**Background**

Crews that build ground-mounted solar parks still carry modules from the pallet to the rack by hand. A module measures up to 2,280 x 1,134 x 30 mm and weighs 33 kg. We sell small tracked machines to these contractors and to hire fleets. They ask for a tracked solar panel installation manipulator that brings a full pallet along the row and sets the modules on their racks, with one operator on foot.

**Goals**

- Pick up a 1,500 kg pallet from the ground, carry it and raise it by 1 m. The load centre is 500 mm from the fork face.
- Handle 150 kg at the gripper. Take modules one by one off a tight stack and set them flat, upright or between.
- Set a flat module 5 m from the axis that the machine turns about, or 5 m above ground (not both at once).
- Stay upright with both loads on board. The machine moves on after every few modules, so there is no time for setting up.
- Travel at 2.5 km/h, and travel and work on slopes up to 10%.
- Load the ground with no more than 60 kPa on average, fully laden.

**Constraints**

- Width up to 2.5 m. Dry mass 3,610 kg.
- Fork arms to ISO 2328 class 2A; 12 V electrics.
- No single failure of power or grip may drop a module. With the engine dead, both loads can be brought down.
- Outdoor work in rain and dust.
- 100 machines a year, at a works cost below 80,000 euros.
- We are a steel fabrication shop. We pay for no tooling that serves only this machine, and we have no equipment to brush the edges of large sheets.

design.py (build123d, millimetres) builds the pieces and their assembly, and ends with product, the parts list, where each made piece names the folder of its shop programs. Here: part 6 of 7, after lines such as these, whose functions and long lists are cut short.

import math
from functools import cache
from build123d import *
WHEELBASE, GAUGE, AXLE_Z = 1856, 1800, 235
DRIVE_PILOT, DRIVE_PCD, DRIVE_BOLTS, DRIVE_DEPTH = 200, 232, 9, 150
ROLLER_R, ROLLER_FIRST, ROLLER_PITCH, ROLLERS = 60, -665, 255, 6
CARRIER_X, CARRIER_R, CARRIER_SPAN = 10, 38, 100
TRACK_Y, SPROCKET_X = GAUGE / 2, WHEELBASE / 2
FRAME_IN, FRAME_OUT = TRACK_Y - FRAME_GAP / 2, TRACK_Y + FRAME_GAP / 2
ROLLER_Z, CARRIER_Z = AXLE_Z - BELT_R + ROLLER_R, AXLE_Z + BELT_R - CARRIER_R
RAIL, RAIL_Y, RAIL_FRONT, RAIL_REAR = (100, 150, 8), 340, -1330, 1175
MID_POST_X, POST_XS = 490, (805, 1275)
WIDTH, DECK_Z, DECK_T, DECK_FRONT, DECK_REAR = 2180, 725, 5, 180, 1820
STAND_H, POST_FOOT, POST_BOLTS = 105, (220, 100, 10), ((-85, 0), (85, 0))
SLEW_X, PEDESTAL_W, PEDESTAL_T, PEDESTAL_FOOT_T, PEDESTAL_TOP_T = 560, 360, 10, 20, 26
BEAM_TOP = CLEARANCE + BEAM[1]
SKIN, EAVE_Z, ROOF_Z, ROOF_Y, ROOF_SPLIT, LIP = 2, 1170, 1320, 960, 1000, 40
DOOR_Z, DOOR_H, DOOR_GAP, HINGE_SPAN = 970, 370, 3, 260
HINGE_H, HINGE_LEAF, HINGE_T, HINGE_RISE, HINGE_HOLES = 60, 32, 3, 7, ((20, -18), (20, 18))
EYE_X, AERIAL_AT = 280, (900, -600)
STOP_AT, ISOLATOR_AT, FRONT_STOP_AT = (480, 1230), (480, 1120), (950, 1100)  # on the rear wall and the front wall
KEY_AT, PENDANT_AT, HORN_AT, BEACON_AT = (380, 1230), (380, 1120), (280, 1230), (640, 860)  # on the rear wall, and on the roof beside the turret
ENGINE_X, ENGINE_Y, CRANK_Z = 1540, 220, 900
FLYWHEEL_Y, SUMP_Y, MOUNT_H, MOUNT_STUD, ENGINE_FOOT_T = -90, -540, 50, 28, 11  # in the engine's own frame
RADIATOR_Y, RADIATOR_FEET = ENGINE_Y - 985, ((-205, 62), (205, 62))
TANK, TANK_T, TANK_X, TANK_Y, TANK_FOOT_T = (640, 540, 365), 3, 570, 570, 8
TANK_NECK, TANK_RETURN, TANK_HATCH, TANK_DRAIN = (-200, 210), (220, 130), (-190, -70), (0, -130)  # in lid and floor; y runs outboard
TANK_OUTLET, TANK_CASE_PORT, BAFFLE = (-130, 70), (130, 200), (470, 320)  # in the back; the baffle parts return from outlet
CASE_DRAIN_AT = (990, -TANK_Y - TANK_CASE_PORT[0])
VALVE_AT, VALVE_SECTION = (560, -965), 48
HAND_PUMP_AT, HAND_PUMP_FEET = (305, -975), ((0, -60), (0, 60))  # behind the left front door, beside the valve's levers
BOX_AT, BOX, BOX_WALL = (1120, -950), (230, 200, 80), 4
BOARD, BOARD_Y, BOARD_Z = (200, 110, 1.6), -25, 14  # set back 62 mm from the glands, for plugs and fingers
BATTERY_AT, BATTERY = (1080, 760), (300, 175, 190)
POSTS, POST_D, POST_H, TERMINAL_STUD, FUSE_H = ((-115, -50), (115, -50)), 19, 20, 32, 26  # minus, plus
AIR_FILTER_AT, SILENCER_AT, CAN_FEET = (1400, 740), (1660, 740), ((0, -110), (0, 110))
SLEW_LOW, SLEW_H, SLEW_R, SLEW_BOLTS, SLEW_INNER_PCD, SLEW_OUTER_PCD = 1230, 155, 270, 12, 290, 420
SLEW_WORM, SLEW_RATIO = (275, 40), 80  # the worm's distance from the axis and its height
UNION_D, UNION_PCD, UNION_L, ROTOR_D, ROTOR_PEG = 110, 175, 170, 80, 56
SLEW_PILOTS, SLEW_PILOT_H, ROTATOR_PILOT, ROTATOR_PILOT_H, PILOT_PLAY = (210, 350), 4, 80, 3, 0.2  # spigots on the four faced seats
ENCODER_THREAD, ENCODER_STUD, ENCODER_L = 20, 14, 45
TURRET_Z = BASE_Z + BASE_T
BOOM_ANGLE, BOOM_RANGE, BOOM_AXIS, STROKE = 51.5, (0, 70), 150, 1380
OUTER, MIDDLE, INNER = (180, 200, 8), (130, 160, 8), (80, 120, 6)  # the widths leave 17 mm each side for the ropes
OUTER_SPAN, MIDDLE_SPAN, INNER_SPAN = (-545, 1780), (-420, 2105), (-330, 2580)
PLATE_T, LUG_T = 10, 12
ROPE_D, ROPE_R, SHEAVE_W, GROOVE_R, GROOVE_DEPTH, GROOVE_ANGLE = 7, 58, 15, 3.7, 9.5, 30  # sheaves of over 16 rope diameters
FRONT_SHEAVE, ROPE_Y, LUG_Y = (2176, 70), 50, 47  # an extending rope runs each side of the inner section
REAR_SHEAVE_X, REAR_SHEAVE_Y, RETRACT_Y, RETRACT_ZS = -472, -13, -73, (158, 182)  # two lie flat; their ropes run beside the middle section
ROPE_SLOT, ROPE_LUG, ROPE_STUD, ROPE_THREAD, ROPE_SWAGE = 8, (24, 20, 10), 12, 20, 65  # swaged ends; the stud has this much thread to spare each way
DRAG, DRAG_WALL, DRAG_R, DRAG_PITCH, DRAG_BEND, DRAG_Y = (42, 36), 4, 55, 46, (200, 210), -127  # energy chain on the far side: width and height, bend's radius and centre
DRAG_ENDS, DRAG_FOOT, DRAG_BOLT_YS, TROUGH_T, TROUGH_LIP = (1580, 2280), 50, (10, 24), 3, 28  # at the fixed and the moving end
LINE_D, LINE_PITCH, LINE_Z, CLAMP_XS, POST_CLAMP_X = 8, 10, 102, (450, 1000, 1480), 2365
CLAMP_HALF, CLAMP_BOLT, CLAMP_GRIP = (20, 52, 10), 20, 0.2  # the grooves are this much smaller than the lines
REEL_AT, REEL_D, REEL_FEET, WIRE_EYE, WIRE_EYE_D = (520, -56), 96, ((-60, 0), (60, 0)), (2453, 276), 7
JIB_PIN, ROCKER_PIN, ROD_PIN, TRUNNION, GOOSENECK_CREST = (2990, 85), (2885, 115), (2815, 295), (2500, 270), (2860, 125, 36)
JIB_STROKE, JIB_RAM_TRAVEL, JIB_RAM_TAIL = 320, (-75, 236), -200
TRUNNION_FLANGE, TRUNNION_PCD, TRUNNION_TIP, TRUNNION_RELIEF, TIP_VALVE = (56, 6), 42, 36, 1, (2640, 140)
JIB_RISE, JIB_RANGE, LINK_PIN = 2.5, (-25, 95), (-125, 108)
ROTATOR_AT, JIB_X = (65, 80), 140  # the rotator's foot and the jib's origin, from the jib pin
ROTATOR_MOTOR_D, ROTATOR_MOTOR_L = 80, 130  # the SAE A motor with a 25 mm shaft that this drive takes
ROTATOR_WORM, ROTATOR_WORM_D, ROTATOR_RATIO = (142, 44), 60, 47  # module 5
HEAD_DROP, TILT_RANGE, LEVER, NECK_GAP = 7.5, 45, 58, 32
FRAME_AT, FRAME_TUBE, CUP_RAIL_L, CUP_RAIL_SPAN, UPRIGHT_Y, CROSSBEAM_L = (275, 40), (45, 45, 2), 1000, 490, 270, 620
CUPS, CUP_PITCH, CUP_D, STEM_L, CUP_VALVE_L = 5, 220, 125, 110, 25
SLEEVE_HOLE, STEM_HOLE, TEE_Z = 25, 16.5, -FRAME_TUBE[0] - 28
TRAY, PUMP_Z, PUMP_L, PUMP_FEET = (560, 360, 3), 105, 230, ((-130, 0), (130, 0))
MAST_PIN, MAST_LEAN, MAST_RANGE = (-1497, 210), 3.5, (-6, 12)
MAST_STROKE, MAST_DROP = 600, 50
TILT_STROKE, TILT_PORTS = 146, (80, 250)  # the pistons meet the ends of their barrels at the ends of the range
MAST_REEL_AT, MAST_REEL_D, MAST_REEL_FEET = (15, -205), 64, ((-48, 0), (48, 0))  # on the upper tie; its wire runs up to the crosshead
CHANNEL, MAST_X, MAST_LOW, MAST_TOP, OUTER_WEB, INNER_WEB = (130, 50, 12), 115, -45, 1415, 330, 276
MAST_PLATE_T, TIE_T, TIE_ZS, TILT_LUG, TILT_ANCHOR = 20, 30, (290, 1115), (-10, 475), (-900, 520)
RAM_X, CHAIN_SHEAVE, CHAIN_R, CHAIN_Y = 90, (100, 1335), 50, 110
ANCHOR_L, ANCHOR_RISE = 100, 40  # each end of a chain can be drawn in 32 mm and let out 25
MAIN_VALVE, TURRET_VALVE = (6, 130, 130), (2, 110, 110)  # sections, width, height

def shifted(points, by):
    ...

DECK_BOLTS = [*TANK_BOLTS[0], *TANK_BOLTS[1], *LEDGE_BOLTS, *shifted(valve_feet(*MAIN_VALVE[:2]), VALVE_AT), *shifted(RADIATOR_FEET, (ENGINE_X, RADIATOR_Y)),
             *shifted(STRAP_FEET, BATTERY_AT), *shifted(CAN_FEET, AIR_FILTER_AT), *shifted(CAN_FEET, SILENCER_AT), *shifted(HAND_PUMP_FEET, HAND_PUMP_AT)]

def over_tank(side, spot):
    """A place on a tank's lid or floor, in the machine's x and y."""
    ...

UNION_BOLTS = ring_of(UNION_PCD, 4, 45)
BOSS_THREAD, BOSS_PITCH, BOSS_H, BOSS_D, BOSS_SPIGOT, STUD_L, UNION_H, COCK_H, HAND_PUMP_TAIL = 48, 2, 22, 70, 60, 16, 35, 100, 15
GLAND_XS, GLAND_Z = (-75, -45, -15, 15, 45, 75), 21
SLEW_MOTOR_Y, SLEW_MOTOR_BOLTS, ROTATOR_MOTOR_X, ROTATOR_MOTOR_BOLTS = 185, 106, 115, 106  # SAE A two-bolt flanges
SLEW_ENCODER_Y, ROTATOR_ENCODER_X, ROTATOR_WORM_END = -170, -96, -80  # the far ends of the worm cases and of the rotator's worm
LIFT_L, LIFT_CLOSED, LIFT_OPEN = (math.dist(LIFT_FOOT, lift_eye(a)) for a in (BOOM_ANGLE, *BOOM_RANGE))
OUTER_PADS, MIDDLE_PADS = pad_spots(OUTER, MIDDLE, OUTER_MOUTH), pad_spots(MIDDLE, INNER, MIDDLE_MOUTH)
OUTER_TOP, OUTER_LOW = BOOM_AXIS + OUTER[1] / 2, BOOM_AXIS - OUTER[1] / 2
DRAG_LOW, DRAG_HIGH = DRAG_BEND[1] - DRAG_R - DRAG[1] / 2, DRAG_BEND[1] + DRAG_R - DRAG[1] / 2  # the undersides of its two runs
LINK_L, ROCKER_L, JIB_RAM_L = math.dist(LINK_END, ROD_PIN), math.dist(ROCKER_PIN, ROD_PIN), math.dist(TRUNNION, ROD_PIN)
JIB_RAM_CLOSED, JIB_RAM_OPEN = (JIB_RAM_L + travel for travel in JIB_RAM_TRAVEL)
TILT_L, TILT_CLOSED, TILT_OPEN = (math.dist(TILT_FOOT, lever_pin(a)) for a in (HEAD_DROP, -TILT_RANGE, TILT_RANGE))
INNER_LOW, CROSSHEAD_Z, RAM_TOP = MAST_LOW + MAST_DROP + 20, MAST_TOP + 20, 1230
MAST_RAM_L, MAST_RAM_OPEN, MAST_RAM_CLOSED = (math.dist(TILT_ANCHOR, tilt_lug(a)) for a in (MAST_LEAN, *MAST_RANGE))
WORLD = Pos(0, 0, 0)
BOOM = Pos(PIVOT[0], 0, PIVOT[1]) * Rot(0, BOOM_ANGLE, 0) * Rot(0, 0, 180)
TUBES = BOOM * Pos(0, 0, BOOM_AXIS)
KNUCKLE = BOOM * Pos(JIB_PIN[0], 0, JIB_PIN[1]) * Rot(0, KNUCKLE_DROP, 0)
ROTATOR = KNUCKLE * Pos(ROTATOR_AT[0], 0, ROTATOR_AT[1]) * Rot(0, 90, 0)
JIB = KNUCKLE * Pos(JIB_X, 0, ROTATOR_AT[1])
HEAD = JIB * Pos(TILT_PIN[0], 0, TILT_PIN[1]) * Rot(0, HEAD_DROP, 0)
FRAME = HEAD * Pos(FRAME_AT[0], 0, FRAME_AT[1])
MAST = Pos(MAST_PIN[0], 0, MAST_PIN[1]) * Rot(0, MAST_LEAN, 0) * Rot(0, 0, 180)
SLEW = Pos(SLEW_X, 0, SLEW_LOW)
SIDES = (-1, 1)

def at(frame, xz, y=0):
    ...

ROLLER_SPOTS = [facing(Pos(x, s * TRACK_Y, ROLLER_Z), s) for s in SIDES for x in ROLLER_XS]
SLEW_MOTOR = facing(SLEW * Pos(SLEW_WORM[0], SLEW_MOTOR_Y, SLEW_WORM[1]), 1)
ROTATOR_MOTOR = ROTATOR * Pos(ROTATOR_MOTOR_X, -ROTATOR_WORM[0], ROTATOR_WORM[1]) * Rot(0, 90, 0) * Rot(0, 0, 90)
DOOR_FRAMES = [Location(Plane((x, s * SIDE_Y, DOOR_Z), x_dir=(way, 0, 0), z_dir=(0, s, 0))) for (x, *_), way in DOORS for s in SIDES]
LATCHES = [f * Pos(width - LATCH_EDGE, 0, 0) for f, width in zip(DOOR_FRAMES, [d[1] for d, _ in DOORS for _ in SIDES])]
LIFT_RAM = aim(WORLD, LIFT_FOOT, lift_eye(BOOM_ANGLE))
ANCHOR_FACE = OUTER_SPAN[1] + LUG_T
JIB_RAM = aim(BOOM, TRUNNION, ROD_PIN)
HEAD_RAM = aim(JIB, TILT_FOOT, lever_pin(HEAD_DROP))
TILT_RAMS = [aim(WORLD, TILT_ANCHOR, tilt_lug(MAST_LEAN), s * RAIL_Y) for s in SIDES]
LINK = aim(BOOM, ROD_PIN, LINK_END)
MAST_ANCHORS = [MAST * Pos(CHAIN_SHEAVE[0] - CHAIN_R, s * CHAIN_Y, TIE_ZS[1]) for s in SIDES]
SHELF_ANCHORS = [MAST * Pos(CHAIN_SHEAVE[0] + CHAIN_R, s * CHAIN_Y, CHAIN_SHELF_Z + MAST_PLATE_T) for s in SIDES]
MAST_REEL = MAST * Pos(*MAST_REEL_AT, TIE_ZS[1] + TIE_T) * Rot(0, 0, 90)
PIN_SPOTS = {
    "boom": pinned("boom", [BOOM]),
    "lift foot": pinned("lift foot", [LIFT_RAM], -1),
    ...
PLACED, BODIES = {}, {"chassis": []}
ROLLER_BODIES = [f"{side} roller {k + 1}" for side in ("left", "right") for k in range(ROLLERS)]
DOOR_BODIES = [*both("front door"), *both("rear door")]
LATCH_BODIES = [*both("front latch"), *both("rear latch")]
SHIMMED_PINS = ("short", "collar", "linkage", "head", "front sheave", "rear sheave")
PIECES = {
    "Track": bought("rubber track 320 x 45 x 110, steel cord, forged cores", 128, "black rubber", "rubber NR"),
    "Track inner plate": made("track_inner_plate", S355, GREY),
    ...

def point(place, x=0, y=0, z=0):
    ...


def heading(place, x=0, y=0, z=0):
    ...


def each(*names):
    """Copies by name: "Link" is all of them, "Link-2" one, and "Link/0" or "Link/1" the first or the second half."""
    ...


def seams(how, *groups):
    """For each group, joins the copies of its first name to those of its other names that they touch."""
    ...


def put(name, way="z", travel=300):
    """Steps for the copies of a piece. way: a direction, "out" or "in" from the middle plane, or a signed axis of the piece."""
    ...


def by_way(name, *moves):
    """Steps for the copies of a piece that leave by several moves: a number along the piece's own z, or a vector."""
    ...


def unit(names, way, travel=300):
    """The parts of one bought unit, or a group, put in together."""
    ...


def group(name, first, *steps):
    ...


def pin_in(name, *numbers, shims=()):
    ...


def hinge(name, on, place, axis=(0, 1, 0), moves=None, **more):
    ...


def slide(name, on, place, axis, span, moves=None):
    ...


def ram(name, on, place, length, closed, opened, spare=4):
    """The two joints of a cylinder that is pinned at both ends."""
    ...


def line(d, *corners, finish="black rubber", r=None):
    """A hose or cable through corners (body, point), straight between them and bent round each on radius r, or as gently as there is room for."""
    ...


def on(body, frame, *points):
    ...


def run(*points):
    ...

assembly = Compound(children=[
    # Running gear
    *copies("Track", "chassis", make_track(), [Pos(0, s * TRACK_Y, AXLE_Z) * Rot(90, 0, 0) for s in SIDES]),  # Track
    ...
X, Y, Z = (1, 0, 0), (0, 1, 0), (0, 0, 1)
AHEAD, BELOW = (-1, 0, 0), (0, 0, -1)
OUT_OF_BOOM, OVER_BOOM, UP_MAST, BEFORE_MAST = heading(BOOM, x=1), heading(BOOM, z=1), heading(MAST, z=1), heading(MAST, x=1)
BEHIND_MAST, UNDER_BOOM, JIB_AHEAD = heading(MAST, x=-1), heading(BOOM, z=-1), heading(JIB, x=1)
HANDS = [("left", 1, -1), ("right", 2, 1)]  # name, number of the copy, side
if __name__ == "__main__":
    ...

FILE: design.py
    joints = [
        *[hinge(f"{hand} sprocket", "chassis", Pos(SPROCKET_X, s * TRACK_Y, AXLE_Z)) for hand, _, s in HANDS],
        *[hinge(f"{hand} idler", "chassis", Pos(-SPROCKET_X, s * TRACK_Y, AXLE_Z)) for hand, _, s in HANDS],
        *[hinge(f"{hand} carrier roller", "chassis", Pos(CARRIER_X, s * TRACK_Y, CARRIER_Z)) for hand, _, s in HANDS],
        *[hinge(body, "chassis", Pos(place.position)) for body, place in zip(ROLLER_BODIES, ROLLER_SPOTS)],
        hinge("slew", "chassis", SLEW, Z, "turret"),
        hinge("slew worm", "chassis", SLEW_MOTOR, Z),
        hinge("lift", "turret", BOOM, (0, -1, 0), "boom", range=[a - BOOM_ANGLE for a in BOOM_RANGE]),
        *ram("lift", "turret", LIFT_RAM, LIFT_L, LIFT_CLOSED, LIFT_OPEN),
        slide("telescope", "boom", TUBES, X, (0, STROKE), "middle boom"),
        slide("inner boom", "middle boom", TUBES, X, (0, STROKE)),
        hinge("jib", "inner boom", KNUCKLE, Y, "knuckle", range=list(JIB_RANGE), after={"rotator": 90}),  # the controller stops it at 55 degrees until the rotator has turned the jib aside
        hinge("rocker", "inner boom", at(BOOM, ROCKER_PIN)),
        hinge("link", "rocker", LINK),
        *ram("jib", "inner boom", JIB_RAM, JIB_RAM_L, JIB_RAM_CLOSED, JIB_RAM_OPEN),
        hinge("rotator", "knuckle", ROTATOR, Z, "jib", range=[-180, 180]),  # the controller keeps it within the hose loop's length by the encoder on its worm
        hinge("rotator worm", "knuckle", ROTATOR_MOTOR, Z),
        hinge("head tilt", "jib", HEAD, Y, "head", range=[-TILT_RANGE - HEAD_DROP, TILT_RANGE - HEAD_DROP]),
        *ram("head", "jib", HEAD_RAM, TILT_L, TILT_CLOSED, TILT_OPEN, 0.2),
        hinge("mast tilt", "chassis", MAST, (0, -1, 0), "mast", range=[a - MAST_LEAN for a in MAST_RANGE]),
        *[j for (hand, _, _), place in zip(HANDS, TILT_RAMS) for j in ram(f"{hand} tilt", "chassis", place, MAST_RAM_L, MAST_RAM_CLOSED, MAST_RAM_OPEN, 0.2)],
        slide("fork lift", "mast", MAST * Pos(MAST_X, 0, 0), Z, (-MAST_DROP, MAST_STROKE), "inner mast"),
        slide("carriage", "inner mast", MAST * Pos(MAST_X, 0, 0), Z, (-MAST_DROP, MAST_STROKE)),
        *[hinge(body, "chassis", f * Pos(DOOR_GAP / 2, 0, HINGE_RISE), (0, -1, 0), range=[0, 120], after={latch: 90}, holds_by="hand") for body, latch, f in zip(DOOR_BODIES, LATCH_BODIES, DOOR_FRAMES)],
        *[hinge(latch, body, f, Z, range=[0, 90], holds_by=[f"Latch handle-{k + 1}", f"Latch pan-{k + 1}"]) for k, (body, latch, f) in enumerate(zip(DOOR_BODIES, LATCH_BODIES, LATCHES))],
    ]

    # MAG fillet welds throughout
    joins = seams(
        "weld",
        ("Track inner plate", "Track top plate", "Track bulkhead", "Guide tie", "Idler guide", "Cross beam"),
        *[(f"Track side {hand}", "Track top plate", "Track bulkhead", "Guide tie", "Idler guard", "Idler guide", "Guard panel", "Lashing eye", "Track rib") for hand, _, _ in HANDS],
        ("Idler guide", "Idler guard", "Guide tie", "Track bulkhead"), ("Idler guard", "Guard panel"), ("Track top plate", "Carrier ear", "Guide tie"),
        ("Cross beam", "Main rail", "Pedestal foot", "Post stand"), ("Post stand", "Post foot"), ("Fender post", "Post foot"),
        ("Main rail", "Rail cap", "Tail beam", "Deck post/0", "Mid post", "Mast horn", "Tilt anchor"),
        ("Mast horn", "Horn boss"), ("Tail beam", "Tail cap", "Deck post", "Counterweight"),
        ("Post cap", "Deck post", "Deck cross tube"), ("Small cap", "Mid post", "Deck stringer"),
        ("Pedestal side", "Pedestal foot", "Pedestal web", "Pedestal flange"), ("Pedestal web", "Pedestal foot", "Pedestal flange"),
        ("Deck cross tube", "Deck side tube", "Deck stringer", "Deck left", "Deck right"), ("Deck side tube", "Deck left", "Deck right"),
        ("Skid", "Deck left", "Sump guard"),
        ("Fender rib", "Fender skirt", "Fender post"), ("Fender skirt", "Fender"), ("Fender", "Deck left", "Deck right"),
        *[(f"Housing side {hand}", "Front wall", "Rear wall", "Door stop", "Lifting eye", "Roof bow") for hand, _, _ in HANDS],
        ("Radiator wall", "Rear wall", "Air box cheek"), ("Air box cheek", "Housing side left"), ("Foot ledge", "Front wall", "Rear wall"), ("Roof ledge", "Front wall", "Rear wall"),
        ("Tank shell", "Tank front", "Tank back", "Tank lid", "Tank foot", "Tank baffle"), ("Tank lid", "Tank front", "Tank back", "Filler neck", "Down pipe", "Cover ring"),
        ("Tank boss", "Tank lid", "Tank back", "Tank shell", "Filler neck"), ("Tank baffle", "Tank back"),
        ("Turret cheek", "Turret base", "Turret front web", "Turret rear web", "Pivot boss", "Pin boss"), ("Turret base", "Turret front web", "Turret rear web", "Upstand"),
        ("Outer boom", "Boom tail cap", "Saddle plate", "Saddle cap", "Outer collar", "Collar bridge", "Chain trough"), ("Saddle plate", "Boom boss"), ("Saddle cap", "Saddle plate", "Telescope lug"), ("Outer collar", "Collar boss", "Collar bridge"),
        ("Middle boom", "Middle collar", "Mouth bridge", "Sheave lug"), ("Middle collar", "Collar tie", "Mouth bridge", "Carrier arm"),
        ("Inner boom", "Inner anchor", "Hose post", "Gooseneck plate"), ("Gooseneck plate", "Gooseneck web", "Gooseneck boss", "Trunnion plate"), ("Trunnion plate", "Trunnion tie"),
        ("Knuckle plate", "Knuckle flange", "Knuckle web"),
        ("Jib plate", "Jib flange", "Jib front web", "Jib short web"),
        ("Neck plate", "Neck boss", "Crossbeam"), ("Frame upright", "Crossbeam", "Cup rail", "Pump tray"), ("Cup rail", "Stem sleeve"),
        ("Mast channel", "Mast sole", "Lower tie", "Upper tie", "Mast foot lug", "Mast tilt lug"), ("Mast foot lug", "Mast boss"), ("Upper tie", "Tie rib"),
        ("Inner channel", "Crosshead", "Inner tie", "Roller stub/0"), ("Crosshead", "Chain lug"),
        ("Carriage plate", "Fork bar", "Chain shelf", "Roller stub/1"),
        ("Backrest rail", "Backrest post", "Backrest slat"),
        ("Pin stop", "Pivot boss", "Pin boss", "Collar boss", "Telescope lug", "Middle collar", "Sheave lug", "Knuckle plate", "Rocker"), ("Mast pin stop", "Horn boss", "Chain lug"), ("Jib pin stop", "Jib plate", "Neck plate"),
    ) + seams(
        "press",
        ("Boom boss", "Boom bush"), ("Gooseneck boss", "Gooseneck bush"), ("Neck boss", "Neck bush"), ("Mast boss", "Mast bush"), ("Link", "Link bush"), ("Rope sheave", "Sheave bush"),
        ("Tilt bush", "Tilt anchor", "Mast tilt lug"), ("Roller stub", "Mast roller"),
        ("Tube plug", "Cup rail"), ("Crossbeam plug", "Crossbeam"), ("Port plug", "Saddle plate"), ("Access plug", "Turret base"), ("Rain collar", "Union rotor"), ("Filler lid", "Front roof left", "Front roof right"),
        ("Blanking plug", "Cup stem"),  # held by the collet of the push-in tee
        ("Side nut", "Housing side left", "Housing side right"), ("Ledge nut", "Roof ledge"), ("Door nut", "Front door", "Rear door"), ("Hatch nut", "Rear roof"),
        ("Pad insert", "Wear pad", "Side pad"),  # knurled and set by heat
    ) + seams("glue", ("Roof bow", "Roof seal")) + seams("clamp", ("Battery", "Earth terminal", "Fused terminal"))

    def track_frame(hand, n, s):
        out = (0, s, 0)
        names = [f"Track bulkhead-{n}", f"Track bulkhead-{n + 2}", f"Idler guide-{n}", f"Guide tie-{n}", f"Idler guide-{n + 2}", f"Track top plate-{n}", f"Track side {hand}",
                 f"Idler guard-{n}", f"Guard panel-{n}", f"Lashing eye-{n}", f"Lashing eye-{n + 2}", f"Track rib-{n}"]
        return group(f"{hand} frame", f"Track inner plate-{n}", *[put(name, out) for name in names], put(f"Carrier ear/{n - 1}", Z))

    def fender(hand, n, s):
        return group(f"{hand} fender", f"Fender-{n}", put(f"Fender skirt-{n}", (1, 0, -1)), put(f"Fender skirt-{n + 2}", (1, 0, -1)), put(f"Fender rib-{n}", BELOW), put(f"Fender rib-{n + 2}", BELOW),
                     put(f"Fender post-{n}", BELOW), put(f"Post foot-{n + 2}", BELOW))

    def tank(hand, n, s):
        fittings = (["Return filter", "Suction union", "Drain union"], ["Fuel union", "Fuel cock", "Tank plug-3"])[n - 1] + [f"Tank plug-{n}", f"Filler cap-{n}", f"Cover gasket-{n}", f"Tank cover-{n}", f"Tank cover bolt/{n - 1}"]
        lid = group(f"{hand} tank lid", f"Tank lid-{n}", put(f"Down pipe-{n}"), put(f"Filler neck-{n}"), put(f"Cover ring-{n}"))
        return lid + group(f"{hand} tank", f"Tank shell-{n}", put(f"Tank front-{n}", AHEAD), put(f"Tank back-{n}", X), put(f"Tank baffle-{n}", Z, 400), unit([f"@{hand} tank lid"], Z),
                           put(f"Tank boss/{n - 1}"), put(f"Tank foot/{n - 1}", BELOW), *[put(name) for name in fittings])

    def running_gear(hand, n, s):
        out, rollers = (0, s, 0), range((n - 1) * ROLLERS + 1, n * ROLLERS + 1)
        return [*put(f"Tensioner-{n}", AHEAD, 1000), *put(f"Grease valve-{n}", travel=150), {"put": [f"Idler yoke-{n}", f"Idler wheel-{n}"], "path": [[-330, 0, 0], [0, 0, -400]]},
                *[step for k in rollers for step in unit([f"Roller axle-{k}", f"Roller shell-{k}"], BELOW, 150)],
                *unit([f"Carrier axle-{n}", f"Carrier shell-{n}"], Z, 80), *unit([f"Travel motor-{n}", f"Travel hub-{n}"], out, 450)]

    def hang_door(k):
        door = ("Front door-%d" if k < 2 else "Rear door-%d") % (k % 2 + 1)
        out = heading(DOOR_FRAMES[k], z=1)
        nuts = [put(f"Door nut-{j + 1}", travel=20) for j in range(8 * k, 8 * k + 8)]
        return [*group(f"door {k + 1}", door, *nuts), *unit([f"@door {k + 1}"], out, 60), *[step for j in (2 * k + 1, 2 * k + 2) for step in unit([f"Hinge frame leaf-{j}", f"Hinge door leaf-{j}"], out, 60)],
                {"put": [f"Latch pan-{k + 1}", f"Latch handle-{k + 1}"], "from": out, "travel": 60}]

    def deck_nuts():
        """Reached under the deck from the rear, the side or the open fore deck."""
        ways = [(700, 0, 0) if x > POST_XS[1] else (0, math.copysign(600, y), 0) if abs(y) > RAIL_Y else (-1000, 0, 0) for x, y in DECK_BOLTS]
        return [step for nut, way in zip(each("Deck nut"), ways) for step in by_way(nut, 120, way)]

    def post_bolts():
        """Reached from the open fore deck and from below."""
        sides = [(s, x) for s in SIDES for x, _ in POST_BOLTS]
        return [step for k, (s, x) in enumerate(sides, 1) for step in by_way(f"Post bolt-{k}", 80, (0, -400 * s, 0), (0, 0, 600)) + by_way(f"Post nut-{k}", 25, (x, 0, 0), (0, 0, -500))]

    def wear_pads(half):
        """Each pad takes its inserts and its shim and is slid into the mouth; at the middle one it comes up from between the collar's plates."""
        steps, inserts = [], each(f"Pad insert/{half}")
        for k, (name, shim) in enumerate(zip(each(f"Wear pad/{half}", f"Side pad/{half}"), each(f"Pad shim/{half}"))):
            if half and k >= 2:
                path = [heading(BOOM, x=175), heading(BOOM, z=-MIDDLE_PADS[k].position.Z - MIDDLE[1] / 2 - 32), heading(BOOM, x=400), heading(BOOM, z=-300)]
            else:
                path = [heading(BOOM, x=245 if half else 175), heading(PLACED[shim][0], z=300)]
            steps += group(name.lower(), name, *[put(c, travel=20) for c in (*inserts[2 * k:2 * k + 2], shim)]) + [{"put": [f"@{name.lower()}"], "path": path}]
        return steps + put(f"Pad screw/{half}", travel=25)

    def tail_pads(half):
        return [step for name in ("Tail shim", "Tail pad", "Tail side pad", "Tail pad screw", "Tail side screw") for step in put(f"{name}/{half}", travel=60)]

    def shimmed(name, *numbers):
        """Pins of 25 mm, each with the pack under its circlip."""
        first = sum(len(PIN_SPOTS[kind]) for kind in SHIMMED_PINS[:SHIMMED_PINS.index(name.lower())])
        return pin_in(name, *numbers, shims=[f"Clip shim-{first + k}" for k in numbers or [1]])

    def union():
        """Brought in by the pedestal's rear window, lifted into its hole and bolted from below."""
        bolts = [step for k, (x, _) in enumerate(UNION_BOLTS, 1) for step in by_way(f"Union bolt-{k}", 100, (math.copysign(260, x), 0, 0), (0, 0, 700))]
        return [{"put": each("Union body", "Union rotor"), "path": [[0, 0, -312], [430, 0, 0], [0, 0, 700]]}, *bolts]

    def line_clamps(*numbers):
        """The lines are laid between the halves."""
        return [step for k in numbers for step in put(f"Line clamp-{2 * k - 1}") + put(f"Line clamp-{2 * k}", "-z") + put(f"Clamp bolt-{2 * k - 1}") + put(f"Clamp bolt-{2 * k}")]

    def chain_anchors(*numbers):
        return [step for k in numbers for step in group(f"anchor {k}", f"Chain anchor-{k}", put(f"Anchor lock nut-{k}", "-z", 100)) + unit([f"@anchor {k}"], UP_MAST, 100) + put(f"Anchor nut-{k}", travel=60)]

    def stops(name, *numbers):
        return [step for k in numbers for step in put(f"{name}-{k}", travel=20)]

    order = [
        *[step for side in HANDS for step in track_frame(*side) + fender(*side) + tank(*side)],
        {"put": ["@left frame"]}, *put("Cross beam", Y), *unit(["@right frame"], Y), *put("Main rail", Z), *put("Rail cap", AHEAD), *put("Mast horn", AHEAD, 500), *put("Horn boss", travel=40), *stops("Mast pin stop", 1, 2), *put("Tilt anchor", Z),
        *put("Tail beam", X), *put("Tail cap"), *[step for slab in each("Counterweight") for step in put(slab, Z, 400)], *put("Pedestal foot"), *put("Pedestal side", Z), *put("Pedestal web", Z, 1000),
        *put("Deck post"), *put("Mid post"), *put("Post cap"), *put("Small cap"), *put("Deck cross tube", Z, 700), *put("Deck stringer", Z, 700), *put("Deck side tube", "out"),
        *put("Deck left", Z, 600), *put("Deck right", Z, 600), *put("Pedestal flange"), *put("Skid", BELOW), *put("Sump guard", BELOW), *put("Post stand"), *put("Post foot/0"),
        *unit(["@left fender"], Z), *unit(["@right fender"], Z), *post_bolts(), *put("Tilt bush/0", travel=30),
        *[step for side in HANDS for step in running_gear(*side)],
        *put("Roller outer bolt", travel=60), *put("Roller inner bolt", travel=60), *put("Carrier bolt/0"), *by_way("Carrier bolt/1", 130, (0, 0, -500)), *by_way("Drive bolt", 180, (1200, 0, 0)),
        *put("Sprocket", travel=200), *put("Sprocket bolt", travel=60), *put("Grease cover", "out"), *put("Cover bolt", travel=30),
        *[{"put": [track], "in_place": "wound"} for track in each("Track")],  # levered on over the slackened idler
        *put("Engine mount"), *by_way("Mount nut/0", 40, (60, 0, 0), (0, 0, -70), (700, 0, 0)), *by_way("Mount nut/1", 110, (700, 0, 0)),
        *put("Engine", travel=800), *put("Engine bolt", travel=30), *put("Pump"), *put("Pump bolt", travel=50), *put("Radiator", (0, -1, 0)), *put("Air filter"), *put("Silencer"),
        *put("Hand pump"), *put("Battery"), *put("Battery strap"), *put("Earth terminal"), *put("Fused terminal"), *put("Foot bolt", travel=30), *unit(["@left tank"], Z, 700), *unit(["@right tank"], Z, 700), *put("Tank bolt", travel=30),
        *put("Main valve"), *put("Valve bolt", travel=35),
        *put("Control box"), *put("Box bolt", travel=20), *put("Cable gland", travel=30), *put("Driver board"), *put("Board screw", travel=20), *put("Control lid"), *put("Lid screw", travel=20),
        *union(), *put("Rotor bolt", travel=30), *unit(each("Slew housing", "Slew ring", "Slew worm"), Z), *put("Race screw", travel=200),
        *unit(each("Slew motor", "Slew motor shaft"), Y, 100), *put("Slew motor screw", travel=40), *put("Worm encoder-1", travel=30),
        *[step for hand, n, _ in HANDS for step in group(f"{hand} side", f"Housing side {hand}-1", put(f"Side nut/{n - 1}", travel=20)) + group(f"ledge {n}", f"Roof ledge-{n}", put(f"Ledge nut/{n - 1}", travel=50))],
        *group("housing", "Front wall-1", unit(["@left side"], X), unit(["@right side"], X), put("Rear wall", X), put("Foot ledge", "x"), unit(["@ledge 1"], Z), unit(["@ledge 2"], Z), put("Roof bow", BELOW), put("Roof seal", Z),
               [{"put": ["Air box cheek-1"], "path": [[0, 400, 0], [0, 0, 700]]}, {"put": ["Radiator wall-1"], "path": [[0, 400, 0], [-100, 0, 0], [0, 0, 700]]}],
               put("Door stop", "in"), put("Lifting eye", "y"), *[put(name, travel=80) for name in ("Stop button", "Isolator", "Key switch", "Pendant socket", "Horn", "Panel nut")]),
        *unit(["@housing"], Z, 750), *put("Housing bolt", travel=25), *deck_nuts(),
        *[step for k in range(4) for step in hang_door(k)], *put("Frame leaf screw", travel=20), *put("Door leaf screw", travel=20), *put("Latch screw", travel=20),
        *by_way("Latch cam", -190, (0, 0, 500)), *by_way("Cam screw", 180, (0, 0, 500)),
        *group("turret", "Turret base-1", put("Upstand"), put("Turret cheek", Z), put("Turret front web", Z), put("Turret rear web", X), put("Pivot boss"), put("Pin boss"), stops("Pin stop", 1, 2)),
        *unit(["@turret"], Z), *put("Turret bolt", travel=60), *put("Rain collar", travel=700), *put("Access plug", travel=30), *put("Turret valve", travel=700), *put("Turret valve bolt", travel=35),
        *group("roof", "Front roof left-1", put("Aerial", travel=40), put("Aerial nut", travel=30)), {"put": ["@roof"], "path": [[0, 0, 20], [0, -1200, 0]]},
        *group("right roof", "Front roof right-1", put("Beacon", travel=40), put("Beacon nut", travel=30)), {"put": ["@right roof"], "path": [[0, 0, 20], [0, 1200, 0]]},
        *group("rear roof", "Rear roof-1", put("Hatch nut", travel=20)), {"put": ["@rear roof"], "path": [[0, 0, 20], [900, 0, 0]]},
        *put("Roof screw", travel=20), *put("Filler lid", travel=30), *put("Service hatch", travel=30), *put("Thumb screw", travel=20),
        *group("inner", "Inner boom-1", put("Inner anchor", "-z"), put("Hose post", "-y"), put("Gooseneck plate", "out"), put("Gooseneck web-1", "-z"), put("Gooseneck web-2"), put("Gooseneck boss"), put("Trunnion plate", "out"),
               put("Trunnion tie", "-z"), put("Gooseneck bush", "-z"), tail_pads(1), *[put(f"Rope lug-{k}", "out" if k < 5 else "x", 40) for k in (3, 4, 5, 6)], line_clamps(4)),
        *group("middle", "Middle boom-1", put("Middle collar", "out"), put("Mouth bridge", "-y"), put("Collar tie-1"), put("Collar tie-2", "-z"), put("Carrier arm", "-y"), put("Sheave lug", "-x"), stops("Pin stop", 5, 6, 7),
               tail_pads(0), put("Collar bolt/1"), *[group(f"sheave {k}", f"Rope sheave-{k}", put(f"Sheave bush-{k}")) for k in (1, 2, 3, 4)],
               *[unit([f"@sheave {k}"], heading(BOOM, x=-1)) for k in (1, 2)], shimmed("Rear sheave"), put("Keeper bolt", travel=30), unit(["@inner"], OUT_OF_BOOM, 2600), wear_pads(1),
               *[[{"put": [name], "path": [heading(BOOM, x=100), heading(BOOM, z=-300)]}] for name in ("@sheave 3", "@sheave 4", *each("Sheave spacer", "Sheave washer"))], shimmed("Front sheave"),
               put("Collar spacer", OVER_BOOM), put("Spacer bolt", travel=40)),

        *group("boom", "Outer boom-1", put("Boom tail cap", "-z"), put("Saddle plate", "out"), put("Saddle cap"), put("Boom boss"), put("Telescope lug", OVER_BOOM), put("Outer collar", "out"), put("Collar boss"), put("Collar bridge"),
               put("Chain trough", "-y"), stops("Pin stop", 3, 4), put("Boom bush", "-z"), put("Port plug"), put("Saddle bolt"), put("Collar bolt/0"), line_clamps(1, 2, 3), put("Boom sensor"), put("Sensor bolt"),
               unit(["@middle"], OUT_OF_BOOM, 2400), wear_pads(0), put("Tail cover", "-z"), put("Tail cover bolt", travel=20),
               by_way("Rope anchor", 40, heading(BOOM, z=-300)), put("Anchor bolt", travel=30), put("Rope lug-1", "x", 40), put("Rope lug-2", "x", 40),
               *[group(f"rope stud {k}", f"Rope stud-{k}", put(f"Rope lock nut-{k}", "-z", 50)) + unit([f"@rope stud {k}"], OUT_OF_BOOM, 60) for k in (1, 2)], put("Rope nut", travel=25),
               unit(each("Telescope rod", "Telescope barrel"), OVER_BOOM), shimmed("Collar"), shimmed("Short", 7), put("Steady screw", travel=50),
               [{"put": each("Energy chain", "Chain end"), "path": [heading(BOOM, z=45), heading(BOOM, y=-200)]}], by_way("Chain bolt", 45, heading(BOOM, y=-200)), put("Chain nut", travel=20)),
        *unit(["@boom"], OVER_BOOM, 400), *put("Boom shim-1", X, 150), *put("Boom shim-2", X, 150), *pin_in("Boom", shims=["Boom shim-3"]),
        *unit(each("Lift barrel", "Lift rod"), heading(LIFT_RAM, z=1), 400), *pin_in("Lift foot", shims=["Pin shim-1"]), *pin_in("Lift eye", shims=["Pin shim-2"]),
        *unit(each("Jib barrel", "Jib rod"), OVER_BOOM), *put("Trunnion pin", travel=50), *put("Trunnion bolt", travel=30), *put("Tip valve"), *put("Tip valve screw", travel=70),
        *group("knuckle", "Knuckle flange-1", put("Knuckle plate", "-x"), put("Knuckle web", "-x"), stops("Pin stop", 8, 9), unit(each("Rotator housing", "Rotator wheel", "Rotator worm"), JIB_AHEAD), put("Rotator bolt", travel=35),
               unit(each("Rotator motor", "Rotator motor shaft"), heading(ROTATOR_MOTOR, z=1)), put("Rotator motor screw", travel=40), put("Worm encoder-2", travel=30)),
        *unit(["@knuckle"], JIB_AHEAD), *shimmed("Linkage", 1),
        *[step for k in (1, 2) for step in group(f"link {k}", f"Link-{k}", put(f"Link bush/{k - 1}")) + unit([f"@link {k}"], OVER_BOOM)], *put("Link spacer", OVER_BOOM),
        *group("rocker", "Rocker-2", stops("Pin stop", 10, 11)), *put("Rocker-1", "out"), *unit(["@rocker"], heading(BOOM, y=1)), *shimmed("Linkage", 2, 3, 4),
        *group("jib", "Jib flange-1", put("Jib plate", JIB_AHEAD), put("Jib front web", "z"), put("Jib short web-1", "-z", 60), put("Jib short web-2", "-z", 60), stops("Jib pin stop", 1, 2)),
        *unit(["@jib"], JIB_AHEAD), *put("Jib bolt", travel=45),
        *group("head", "Cup rail-1", put("Frame upright"), put("Cup rail-2", heading(HEAD, z=1)), put("Crossbeam", "-x"), put("Pump tray", "-z"), put("Neck plate", "-x"), put("Neck boss"), stops("Jib pin stop", 3), put("Neck bush", "-z"),
               put("Stem sleeve", "-z"), put("Tube plug"), put("Crossbeam plug"), put("Cup stem"), put("Stem nut"), put("Blanking plug", travel=20), put("Cup valve"), put("Suction cup"), by_way("Vacuum unit", 50, (0, 700, 0)), put("Vacuum unit bolt", travel=20), put("Vacuum unit nut", travel=20), unit(each("Head barrel", "Head rod"), heading(HEAD_RAM, x=-1)), pin_in("Lever", shims=["Small shim-2"])),
        *unit(["@head"], JIB_AHEAD, 800), *shimmed("Head"), *pin_in("Tilt foot", shims=["Small shim-1"]),
        *group("inner mast", "Crosshead-1", put("Inner channel", "-z"), put("Inner tie", BEHIND_MAST), put("Chain lug", "-y"), stops("Mast pin stop", 3, 4), put("Roller stub/0"), put("Roller shim/0"), put("Mast roller/0"), put("Chain sheave", heading(MAST, z=-1)),
               *[by_way(f"Short pin-{k}", 70, heading(MAST, x=-300)) + put(f"Clip shim-{k}", travel=15) + put(f"Short circlip-{k}", travel=15) for k in (5, 6)]),
        *group("carriage", "Chain shelf-1", put("Carriage plate", "out"), put("Fork bar", BEFORE_MAST), put("Roller stub/1"), put("Roller shim/1"), put("Mast roller/1"), chain_anchors(3, 4)),
        *group("backrest", "Backrest post-1", put("Backrest rail", (0, -1, 0)), put("Backrest post-2", "out"), put("Backrest slat", BEFORE_MAST)),
        *group("mast", "Mast sole-1", put("Mast channel"), put("Lower tie", BEHIND_MAST), put("Upper tie", BEHIND_MAST), put("Tie rib", UP_MAST), put("Mast foot lug", "out"), put("Mast tilt lug", "out"), put("Mast boss"), put("Mast bush", "-z", 60), put("Tilt bush/1", travel=30),
               put("Mast sensor"), put("Mast sensor bolt", travel=60), put("Mast sensor nut", travel=30), unit(each("Fork barrel", "Fork rod"), UP_MAST, 1300), put("Sole bolt", travel=80),
               unit(["@carriage"], UP_MAST, 1600), unit(["@inner mast"], UP_MAST, 1600), put("Ram bolt", travel=60),
               group("bracket", "Ram bracket-1", chain_anchors(1, 2)), [{"put": ["@bracket"], "path": [heading(MAST, z=-100), heading(MAST, x=-300)]}], put("Bracket bolt", travel=60),
               put("Fork", "out", 400), put("Fork latch", travel=60), unit(["@backrest"], UP_MAST, 600), put("Backrest bolt", travel=40)),
        *unit(["@mast"], AHEAD), *[step for k in range(1, 5) for step in put(f"Mast shim-{k}", BELOW, 100)], *pin_in("Mast", 1, 2, shims=["Mast shim-5", "Mast shim-6"]),
        *[step for _, n, _ in HANDS for step in unit([f"Tilt barrel-{n}", f"Tilt rod-{n}"], Z)], *shimmed("Short", 1, 3, 4), *put("Short pin-2", travel=260), *by_way("Clip shim-2", 15, (300, 0, 300)), *put("Short circlip-2", travel=15),
    ]

    # Oil, VG 32, 160 bar, 2 x 40 L/min: tank > tandem pump > main valve > oil cooler > return filter > down pipe. The main valve works both travel motors, slew motor,
    #   fork ram and tilt rams, and feeds the turret valve (lift, telescope) through the union; that carries over to the tip valve (jib, rotator, head tilt).
    #   The travel brakes are spring-applied and released by the travel pressure. The 8 mm oil lines are thermoplastic DN5, for 5 L/min.
    #   The telescope's relief valves leave it 25 kN out and 23 kN in. A jammed inner section puts all of that into one pair of ropes: 12.5 and 11.5 kN each, where they break at 34.
    #   Without engine or current, the hand pump feeds the main valve behind its enable valve, and the levers of the main and turret valves bring boom and forks down.
    # 12 V, 450 A cranking: battery > 300 A slow fuse > isolator > starter, and back by the engine block, which is bonded to the deck; the alternator gives 60 A.
    #   The engine loom, fused at the starter, takes 12 V to board J1, where each rail has its own fuse.
    # Stop: both buttons lie in series in two channels (J2). One is switched on plus and one on minus, and each holds one force-guided relay in each of the two switched rails;
    #   each channel has its own processor, which hears the radio, reads all four relays back and checks every sensor and command on the CAN bus for itself.
    #   A channel stays on only while its processor keeps pulsing a monostable and the other processor allows it, so either one drops both at a remote stop, a lost link, a limit or a fault.
    #   In all four relays the NO contact 11-14 switches the rail and the NC contact 21-22 is read back; neither channel starts while a relay is welded.
    # 12 V, 5 A (F1, 7.5 A), switched by K1 and K2: the enable valve and the main valve's six CAN drivers, its fork pressure sensor, the mast sensor and the slew encoder (J5);
    #   behind F5, 3 A, also the engine's run solenoid and start relay (Q3 and Q4, J1), so that a stop button stops the engine. Its oil and temperature senders come back on J1.
    # 12 V, 3 A (F2, 5 A), switched by K3 and K4, by the slip ring (J4): the CAN drivers of the turret and tip valves, the lift pressure sensor, the boom sensor,
    #   the jib cylinder's position sensor and the rotator encoder.
    # 12 V, 3 A (F3, 5 A), not switched by the stop, by the slip ring (J4): the chargers of both vacuum units, 1.3 V down at the head. Each pump runs on its own battery,
    #   so that the load stays held if the feed is lost; their switches and blow-off valves are on CAN, and they let go only when both processors say so.
    # 12 V, 1 A (F4, 2 A): the relays' coils, and by J6 the horn (Q5), the beacon (Q6), the key switch and the pendant socket. The key chooses the radio or the transmitter on its cable,
    #   and off stops the machine. The beacon flashes while the drives are enabled; the horn sounds before a start, in travel, from 90% of the allowed moment and at low vacuum.
    # 5 V and 3.3 V, 0.25 A (F4), made on the board: both processors and their CAN transceivers, tilt sensor and radio module, whose aerial is on J3.
    #   The CAN bus has a dual TVS at each socket by which it leaves the board (D4 at J4, D5 at J5, D6 at J6).
    # From these sensors the controller keeps the ranges of lift, telescope, jib, rotator and forks; the head's and the mast's tilt end on their pistons.
    #   It stops every move, fork lift, forward mast tilt and travel included, that would take the load's moment past three quarters of that which tips the machine on its slope,
    #   bars travel until the telescope is closed and the forks are at most 0.3 m up,
    #   and stops any move of forks, mast or crane that would bring crosshead or backrest within 100 mm of boom or jib.
    PORT_XS = [VALVE_AT[0] + (k - 2.5) * VALVE_SECTION for k in range(6)]
    PORT_A, PORT_B, VALVE_TOP = VALVE_AT[1] - 5, VALVE_AT[1] + 35, DECK_Z + MAIN_VALVE[2]
    TANK_REAR, TANK_FLOOR = TANK_X + TANK[0] / 2 + BOSS_H, DECK_Z + TANK_FOOT_T
    OUTLET_X, OUTLET_Y, OUTLET_Z, CASE_Z = TANK_REAR + COCK_H, TANK_Y + TANK_OUTLET[0], TANK_FLOOR + TANK_OUTLET[1], TANK_FLOOR + TANK_CASE_PORT[1]
    (RETURN_X, RETURN_Y), MINUS, PLUS = over_tank(1, TANK_RETURN), *shifted(POSTS, (BATTERY_AT[0], BATTERY_AT[1] + TERMINAL_STUD))
    STUD_Z = DECK_Z + BATTERY[2] + POST_H
    MOTOR_Y, MOTOR_TOP, BEAM_RUN = FRAME_IN - DRIVE_DEPTH + 25, AXLE_Z + 55, BEAM_TOP + 10
    TURRET_PORT_Z, REEL_PLUG_Z, TEE_X = TURRET_Z + TURRET_VALVE[2], OUTER_TOP + 34, FRAME_TUBE[0] / 2 + TEE_Z
    ROTOR_BOTTOM, FREE, BESIDE_SADDLE, PANEL_BACK = SLEW_LOW + SLEW_PILOT_H - UNION_L, 600, OUTER[0] / 2 + PLATE_T + 10, DECK_REAR - 47

    def bay(*points):
        """Points in the engine bay: y is measured as on the engine."""
        return run(*[(x, y + ENGINE_Y, z) for x, y, z in points])

    def from_board(k, *points):
        x = BOX_AT[0] + GLAND_XS[k]
        return run((x, BOX_AT[1] + BOARD_Y + BOARD[1] / 2, DECK_Z + GLAND_Z), (x, -780, DECK_Z + GLAND_Z), *points)

    def up_the_boom(k, x, y, u, out):
        """From the turret valve, past the pivot and up the boom's far side."""
        return [*on("turret", WORLD, (x, y, TURRET_PORT_Z), (x, y, 1590), (790, y, 1720 + 6 * k)), *on("boom", BOOM, (100, -y, -45), (u, -y, 30), (u, -out, 30))]

    def through_the_chain(k):
        """Out along the outer section, back through the energy chain and forward in it to the inner one: its length holds at any reach."""
        y, v, wall, u = DRAG_Y + (k - 1) * LINE_PITCH, LINE_Z + (k - 1) * LINE_PITCH, -OUTER[0] / 2 - CLAMP_HALF[2], 285 - 12 * k
        r, turn, port = DRAG_HIGH + CLAMP_HALF[2] - DRAG_BEND[1], DRAG_ENDS[0] + 150 - 12 * k, TIP_VALVE[0] + 30 * (1 - k)
        low, high, back = DRAG_BEND[1] - r, DRAG_BEND[1] + r, DRAG_BEND[0] - r
        first = line(LINE_D, *up_the_boom(k, 1010, 14 * k - 14, u, -wall), *on("boom", BOOM, (u, wall, v), (CLAMP_XS[-1] + 30, wall, v), (DRAG_ENDS[0] + 20, y, v), (turn, y, v), (turn, y, low), (DRAG_ENDS[0], y, low)), r=25)
        rolled = line(LINE_D, *on("boom", BOOM, (DRAG_ENDS[0], y, low)), *on("middle boom", BOOM, (back, y, low), (back, y, high)),
                      *on("inner boom", BOOM, (2445 + 10 * k, y, high), (2445 + 10 * k, -100, 50 + 8 * k), (port - 70, -80, -15 + 20 * k), (port, -70, 40), (port, -70, 98)), r=r)
        return {**first, "through": first["through"] + rolled["through"][1:]}

    def vacuum_line(s):
        """One circuit: the end and middle cups of one rail, then the two between them on the other."""
        rail, pitch, behind, inward = CUP_RAIL_SPAN / 2, CUP_PITCH, TEE_X - 27, CUP_RAIL_SPAN / 2 - 25
        bypass = [(x, y + dy, rail) for y in (pitch, -pitch) for x, dy in ((TEE_X, pitch - 40), (behind, 90), (behind, -90), (TEE_X, 40 - pitch))]
        corners = [(TEE_X, PUMP_L / 2, PUMP_Z), (TEE_X, 300, PUMP_Z), (TEE_X, 485, 185), (TEE_X, 485, rail), *bypass, (TEE_X, -520, rail), (behind, -520, 120), (behind, -345, 0), (behind, -345, -170),
                   (TEE_X, -300, -rail + 30), (TEE_X, -pitch - 40, -rail), (TEE_X, 40 - pitch, -rail), (TEE_X, -100, -inward), (TEE_X, 100, -inward), (TEE_X, pitch - 40, -rail), (TEE_X, pitch, -rail)]
        return line(8, *on("head", FRAME, *[(x, s * y, s * z) for x, y, z in corners]), finish="#d9d2c4 plastic")

    WORM_X, WORM_Y = ROTATOR_AT[0] + ROTATOR_WORM[1], -ROTATOR_WORM[0]  # the rotator's worm in the knuckle's frame
    ENCODER_TOP, MOTOR_END = ROTATOR_AT[1] - ROTATOR_ENCODER_X + ENCODER_L, ROTATOR_AT[1] - ROTATOR_MOTOR_X - ROTATOR_MOTOR_L

    def hanging_loop(k):
        """The corners of the long loop from the tip valve, over the boom and down its near side to the jib."""
        y = 87 + 13 * k
        return [*on("inner boom", BOOM, (TIP_VALVE[0] - 58, -62 - 9 * k, 160), (2535, -100 - 11 * k, 175), (2520, -100 - 14 * k, 350 + 16 * k), (2470, y, 350 + 16 * k), (2265, y, 185), (1995, y, -225), (1985, y, -790)),
                *on("jib", JIB, (130, y - 40, -1500))]

    cables = [
        # The exhaust, a 50 mm pipe in 10 mm of lagging; air, coolant and fuel
        line(70, *bay((ENGINE_X + 135, -220, 1155), (ENGINE_X + 135, -10, 1155), (SILENCER_AT[0], 260, 870), (SILENCER_AT[0], 430, 870)), finish="#b9b4a8 fabric"),
        line(50, *bay((ENGINE_X - 130, -220, 1165), (ENGINE_X - 130, 150, 1165), (AIR_FILTER_AT[0], 300, 880), (AIR_FILTER_AT[0], 430, 880))),
        line(27, *bay((ENGINE_X - 110, -765, 1160), (1335, -765, 1160)), *run((1350, RADIATOR_Y + 45, 1160))),
        line(27, *bay((ENGINE_X + 130, -780, 820), (1765, -780, 820)), *run((1738, RADIATOR_Y + 45, 820))),
        line(10, *run((OUTLET_X, OUTLET_Y, OUTLET_Z), (1100, OUTLET_Y, OUTLET_Z)), *bay((1100, 10, 750), (1750, 10, 750), (1760, -300, 970), (1725, -360, 970), (1725, -420, 970))),
        line(10, *bay((1725, -420, 1020), (1725, -360, 1020), (1785, -310, 1000), (1785, 40, 770), (1060, 40, 770), (1060, 70, 1220)), *run((RETURN_X, RETURN_Y, 1220), (RETURN_X, RETURN_Y, 1158))),
        # Suction, pressure and return
        line(48, *run((OUTLET_X, -OUTLET_Y, OUTLET_Z), (1190, -OUTLET_Y, OUTLET_Z)), *bay((1250, -18, CRANK_Z), (ENGINE_X - 50, -18, CRANK_Z))),
        line(22, *bay((ENGINE_X, -18, 970), (ENGINE_X, -18, 1060), (1000, -18, 1060)), *run((1000, PORT_A, 1060), (900, PORT_A, 790), (740, PORT_A, 790))),
        line(22, *bay((ENGINE_X, 106, 970), (ENGINE_X, 106, 1095), (960, 106, 1095)), *run((960, PORT_B, 1095), (880, PORT_B, 825), (740, PORT_B, 825))),
        line(25, *run((720, -950, VALVE_TOP), (720, -950, 1150), (1150, RADIATOR_Y + 20, 1150), (ENGINE_X - 215, RADIATOR_Y + 20, 1150)), r=100),
        line(25, *run((ENGINE_X - 215, RADIATOR_Y + 10, 900), (1130, RADIATOR_Y + 10, 900), (1130, -RETURN_Y, 1145), (RETURN_X + 38, -RETURN_Y, 1145))),
        # The hand pump's suction and pressure
        line(10, *run((TANK_REAR + UNION_H, CASE_DRAIN_AT[1], CASE_Z + HAND_PUMP_TAIL), *[(1020, y, CASE_Z + HAND_PUMP_TAIL) for y in (CASE_DRAIN_AT[1], -852)], (850, -852, 770), (HAND_PUMP_AT[0], -852, 770), (HAND_PUMP_AT[0], HAND_PUMP_AT[1] + 40, 770))),
        line(10, *run((HAND_PUMP_AT[0] + 22, HAND_PUMP_AT[1], 780), (VALVE_AT[0] - 180, HAND_PUMP_AT[1], 780))),
        # Travel, slew and mast
        *[line(19, *run((PORT_XS[4], y, DECK_Z), (PORT_XS[4], y, 595), (x, -MOTOR_Y, 595), (x, -MOTOR_Y, MOTOR_TOP))) for y, x in ((PORT_A, 965), (PORT_B, 890))],
        *[line(19, *run((PORT_XS[5], y, DECK_Z), (PORT_XS[5], y, 620), (way, y, 620), (way, 480, 620), (x, MOTOR_Y, 620), (x, MOTOR_Y, MOTOR_TOP))) for y, way, x in ((PORT_A, 1060, 965), (PORT_B, 1020, 890))],
        *[line(10, *run((TANK_REAR + UNION_H, CASE_DRAIN_AT[1] + s * 10, CASE_Z), *[(CASE_DRAIN_AT[0], CASE_DRAIN_AT[1] + s * 10, h) for h in (CASE_Z, z)], *way, (SPROCKET_X, s * MOTOR_Y, MOTOR_TOP)))  # the motors' case drains
          for s, z, way in ((-1, 540, [(SPROCKET_X, -MOTOR_Y, 440)]), (1, 620, [(CASE_DRAIN_AT[0], 400, 620), (SPROCKET_X, MOTOR_Y, 540)]))],
        *[line(12, *run((PORT_XS[3], y, VALVE_TOP), (PORT_XS[3], y, z), (PORT_XS[3], -420, z), (x, -230, z), (x, 300, z), (x, 300, SLEW_LOW))) for y, z, x in ((PORT_A, 1170, 822), (PORT_B, 1150, 848))],
        *[line(14, *run((PORT_XS[0], y, DECK_Z), (PORT_XS[0], y, z), (300, way, z), (120, way, BEAM_RUN), (-760, way, BEAM_RUN), (-900, way, 600)), *on("left tilt barrel", TILT_RAMS[0], (x, way + RAIL_Y, -44), (x, -13, -44)))
          for y, z, way, x in ((PORT_A, 590, -450, TILT_PORTS[1]), (PORT_B, 620, -425, TILT_PORTS[0]))],
        *[line(14, *on("left tilt barrel", TILT_RAMS[0], (x, 13, -44), (x, 130, -44), (x - 60, RAIL_Y, 40)), *on("right tilt barrel", TILT_RAMS[1], (x, -130, -44), (x, -13, -44)), r=FREE) for x in TILT_PORTS],
        line(16, *run((PORT_XS[1], PORT_B, DECK_Z), (PORT_XS[1], PORT_B, 595), (370, -500, 595), (370, -260, 560), (60, -260, BEAM_RUN), (-1000, -260, BEAM_RUN), (-1250, 0, 330)), *on("mast", MAST, (-90, 0, 20), (RAM_X - 36.5, 0, 20))),
        line(6, *run((PORT_XS[1], PORT_A, DECK_Z), (PORT_XS[1], PORT_A, 565), (392, -500, 565), (392, -240, 540), (60, -240, BEAM_RUN), (-990, -240, BEAM_RUN), (-1250, 60, 330)),  # on from the fork's pressure sensor to the mast's
             *on("mast", MAST, (-110, -160, 60), (-28, -250, 220), (-28, -295, 1220), (MAST_REEL_AT[0], -295, 1220), (MAST_REEL_AT[0], -295, 1172), (MAST_REEL_AT[0], MAST_REEL_AT[1] - MAST_REEL_D / 2, 1172))),
        line(1, ("mast", point(MAST_REEL, z=MAST_REEL_D + 2)), *on("inner mast", MAST, (*MAST_REEL_AT, CROSSHEAD_Z + MAST_PLATE_T)), finish="stainless steel"),  # 0.82 m out at the top of the stroke
        # Through the rotary union and on the turret
        *[line(16, *run((PORT_XS[2], y, VALVE_TOP), (PORT_XS[2], y, z), (480, -240, z), (x, -240, 930), (x, s * 25, 930), (SLEW_X, s * 25, 930), (SLEW_X, s * 25, ROTOR_BOTTOM))) for y, z, x, s in ((PORT_A, 1145, 260, 1), (PORT_B, 1120, 300, -1))],
        *[line(16, *on("turret", WORLD, (SLEW_X + 37, s * 15, 1435), (866, s * 15, 1435))) for s in SIDES],
        line(8, *on("turret", WORLD, (SLEW_X, 0, TURRET_Z + 50), (SLEW_X, 0, 1500), (780, -55, 1480), (906, -55, 1480))),
        *[line(d, *on("turret", WORLD, (926, y, TURRET_PORT_Z), (926, y, 1560), (690, y, 1770), (505, y, 1400)), *on("lift barrel", LIFT_RAM, (100, y, -78), (230, y, -78)), r=90)
          for d, y in ((14, -22), (6, -4), (14, 14))],  # the bow between the cheeks pays out as the boom comes down to level
        *[line(12, *up_the_boom(k, 974, y, u, BESIDE_SADDLE), *on("boom", BOOM, *[(x, -BESIDE_SADDLE, z) for x, z in ((u, v), (back, v + 25), (back, 366), (port, 366))], (port, -30, 366)))
          for k, y, u, v, back, port in ((3, -28, 235, 95, 108, 200), (4, 28, 218, 78, 90, 260))],
        line(6, *up_the_boom(5, 942, 28, 203, BESIDE_SADDLE), *on("boom", BOOM, *[(x, -BESIDE_SADDLE, z) for x, z in ((203, 64), (75, 88), (75, REEL_PLUG_Z))], (170, REEL_AT[1], REEL_PLUG_Z), (REEL_AT[0] - REEL_D / 2, REEL_AT[1], REEL_PLUG_Z))),
        line(1.5, *on("boom", BOOM, (REEL_AT[0] + REEL_D / 2, REEL_AT[1], WIRE_EYE[1])), *on("inner boom", BOOM, (WIRE_EYE[0] - 11, REEL_AT[1], WIRE_EYE[1])), finish="stainless steel"),  # 4.63 m out at full reach
        # Pressure, return and the power and CAN cable to the tip; then jib, rotator and head
        *[through_the_chain(k) for k in range(3)],
        line(6, *on("inner boom", BOOM, (2595, -70, 182), (2595, -70, 318), (2420, -70, 330)), *on("jib barrel", JIB_RAM, *[(JIB_RAM_TAIL - 15, 0, z) for z in (80, 18)])),
        line(6, *on("inner boom", BOOM, (2685, -70, 182), (2685, -80, 250), (2830, -100, 360)), *on("knuckle", KNUCKLE, (0, WORM_Y, ENCODER_TOP + 90), (WORM_X, WORM_Y, ENCODER_TOP + 70), (WORM_X, WORM_Y, ENCODER_TOP)), r=60),
        *[line(LINE_D, *on("inner boom", BOOM, (u, -70, 182), (u, -70, 230), (u, -125, 300)), *on("jib barrel", JIB_RAM, (x, -90, 62), (x, -22, 62))) for u, x in ((2625, 105), (2655, 135))],
        *[line(LINE_D, *on("inner boom", BOOM, (TIP_VALVE[0] + 58, -70, v), (2760, -90, v), (2900, y, v - 10), (2800, y, -10)), *on("knuckle", KNUCKLE, (0, y, -285), (WORM_X, y, -205), (WORM_X, y, MOTOR_END)), r=45) for v, y in ((125, WORM_Y + 9), (145, WORM_Y - 9))],
        *[line(10, *hanging_loop(k), *on("head barrel", HEAD_RAM, (x, y, -270), (x - 30, y, -70), (215, y, -70)), r=FREE) for k, x, y in ((0, 420, -9), (1, 325, 9))],
        line(8, *hanging_loop(2), *on("jib", JIB, (500, 0, -780), (420, -58, -580), (560, -58, -570)), *on("head", FRAME, (-160, -58, -PUMP_Z), (-67.5, -58, -PUMP_Z)), r=FREE),
        line(6, *on("head", FRAME, (-67.5, -60, -75), (-105, -60, -75), (-105, -60, 75), (-67.5, -60, 75))),
        # Two vacuum circuits, interleaved over both rails. Each cup has its own non-return valve, so nine or ten cups keep their vacuum when a pump, a hose or a cup fails:
        #   nine hold 2.3 times the rated load on an upright pane (friction 0.5), and 2.1 times at the alarm's -65 kPa
        *[vacuum_line(s) for s in SIDES],
        # Two extending and two retracting ropes, 6 x 19 with steel core, 34 kN each, and the forks' leaf chains LL 1044, 44 kN
        *[line(ROPE_D, *on("boom", BOOM, (ANCHOR_FACE + ROPE_THREAD + ROPE_SWAGE, s * ROPE_Y, FRONT_SHEAVE[1] - ROPE_R)), *on("middle boom", BOOM, *[(FRONT_SHEAVE[0] + ROPE_R, s * ROPE_Y, FRONT_SHEAVE[1] + v) for v in (-ROPE_R, ROPE_R)]),
               *on("inner boom", BOOM, (INNER_SPAN[0] - LUG_T - ROPE_LUG[0], s * LUG_Y, FRONT_SHEAVE[1] + ROPE_R)), finish="steel", r=ROPE_R) for s in SIDES],
        *[line(ROPE_D, *on("boom", BOOM, (ANCHOR_FACE + ROPE_LUG[0], RETRACT_Y, z)), *on("middle boom", BOOM, *[(REAR_SHEAVE_X - ROPE_R, REAR_SHEAVE_Y + y, z) for y in (-ROPE_R, ROPE_R)]),
               *on("inner boom", BOOM, (INNER_SPAN[0] - LUG_T, LUG_Y, z), (INNER_SPAN[0] + ROPE_LUG[0], LUG_Y, z)), finish="steel", r=ROPE_R) for z in RETRACT_ZS],
        *[line(14, ("mast", point(fixed, z=ANCHOR_RISE + 45)), *on("inner mast", MAST, *[(CHAIN_SHEAVE[0] + x, s * CHAIN_Y, CHAIN_SHEAVE[1] + CHAIN_R) for x in (-CHAIN_R, CHAIN_R)]), ("carriage", point(moving, z=ANCHOR_RISE + 45)), finish="blackened steel", r=CHAIN_R)
          for s, fixed, moving in zip(SIDES, MAST_ANCHORS, SHELF_ANCHORS)],
        # Battery, starter, earth bond and alternator
        line(12, *run((*PLUS, STUD_Z + FUSE_H), (*PLUS, 1040), (1600, 520, 1060), (1690, ISOLATOR_AT[0] + 8, 1120), (PANEL_BACK, ISOLATOR_AT[0] + 8, 1120)), finish="red rubber"),
        line(12, *run((PANEL_BACK, ISOLATOR_AT[0] - 8, 1120), (1700, ISOLATOR_AT[0] - 8, 1145), (1600, 520, 1130), (1330, 520, 1130)), *bay((1330, -60, 955), (1345, -160, 910), (1345, -215, 910)), finish="red rubber"),
        line(12, *run((*MINUS, STUD_Z), (*MINUS, 1000)), *bay((1100, 200, 1000), (1420, 40, 830), (1420, FLYWHEEL_Y, 830))),
        line(8, *bay((1470, FLYWHEEL_Y, 790), (1470, 0, 790), (AIR_FILTER_AT[0], 200, 788)), *run(*[(AIR_FILTER_AT[0], AIR_FILTER_AT[1] + CAN_FEET[0][1], z) for z in (785, 736.3)])),
        line(8, *bay((1365, -690, 1055), (1365, -600, 1055), (1365, -500, 910), (1365, -430, 910)), finish="red rubber"),
        # The board's six looms: main valve and slew encoder, slip ring, aerial, both stop buttons, engine, and key with pendant socket, horn and beacon
        line(8, *from_board(0, (960, -780, 746), (960, -1055, 765), (PORT_XS[5], -1060, 800), (PORT_XS[5], VALVE_AT[1] - 65, 800))),
        line(6, *run((PORT_XS[4], VALVE_AT[1] - 65, 825), (PORT_XS[4], -1062, 825), (860, -1050, 900), (870, -990, 1200), (865, -500, 1270), (SLEW_X + SLEW_WORM[0], -300, 1270), (SLEW_X + SLEW_WORM[0], SLEW_ENCODER_Y - ENCODER_L, SLEW_LOW + SLEW_WORM[1]))),
        line(8, *from_board(1, (1100, -200, 760), (900, 0, 900), (SLEW_X + 35, 0, 900), (SLEW_X + 35, 0, ROTOR_BOTTOM))),
        line(5, *from_board(2, (1100, -700, 1000), (1060, AERIAL_AT[1] - 40, 1240), (*AERIAL_AT, 1240), (*AERIAL_AT, ROOF_Z - 14))),
        line(6, *from_board(3, (1190, -700, 1000), (1190, -600, 1250), (1190, STOP_AT[0] - 4, 1250), (1700, STOP_AT[0] - 4, STOP_AT[1]), (PANEL_BACK, STOP_AT[0] - 4, STOP_AT[1]))),
        line(6, *run((PANEL_BACK, STOP_AT[0] + 4, STOP_AT[1]), (1730, STOP_AT[0] + 4, STOP_AT[1]), (1700, 900, 1240), (290, FRONT_STOP_AT[0], 1240), (290, *FRONT_STOP_AT), (DECK_FRONT + 47, *FRONT_STOP_AT))),
        line(8, *from_board(4, (1260, -700, 760)), *bay((1280, -560, 880), (1345, -500, 905), (1345, -430, 905))),
        line(8, *from_board(5, (1230, -700, 1000), (1230, -600, 1270), (1230, KEY_AT[0], 1270), (1640, KEY_AT[0], 1270), (1710, *KEY_AT), (PANEL_BACK, *KEY_AT))),
        line(5, *run((PANEL_BACK, KEY_AT[0], KEY_AT[1] - 7), (1735, KEY_AT[0], KEY_AT[1] - 7), (1735, *PENDANT_AT), (PANEL_BACK, *PENDANT_AT))),
        line(5, *run((PANEL_BACK, KEY_AT[0] - 7, KEY_AT[1]), (1735, KEY_AT[0] - 7, KEY_AT[1]), (1735, *HORN_AT), (PANEL_BACK, *HORN_AT))),

        line(5, *run((PANEL_BACK, KEY_AT[0] + 7, KEY_AT[1]), (1710, KEY_AT[0] + 7, KEY_AT[1]), (1640, KEY_AT[0] + 14, 1270), (1240, KEY_AT[0] + 14, 1270), (900, BEACON_AT[1], 1270), (*BEACON_AT, 1270), (*BEACON_AT, ROOF_Z - 14))),
    ]

    product = {
        "name": "Tracked solar panel installation manipulator",
        "yearly": 100,
        "pieces": PIECES,
        "bodies": BODIES,
        "joins": joins,
        "joints": joints,
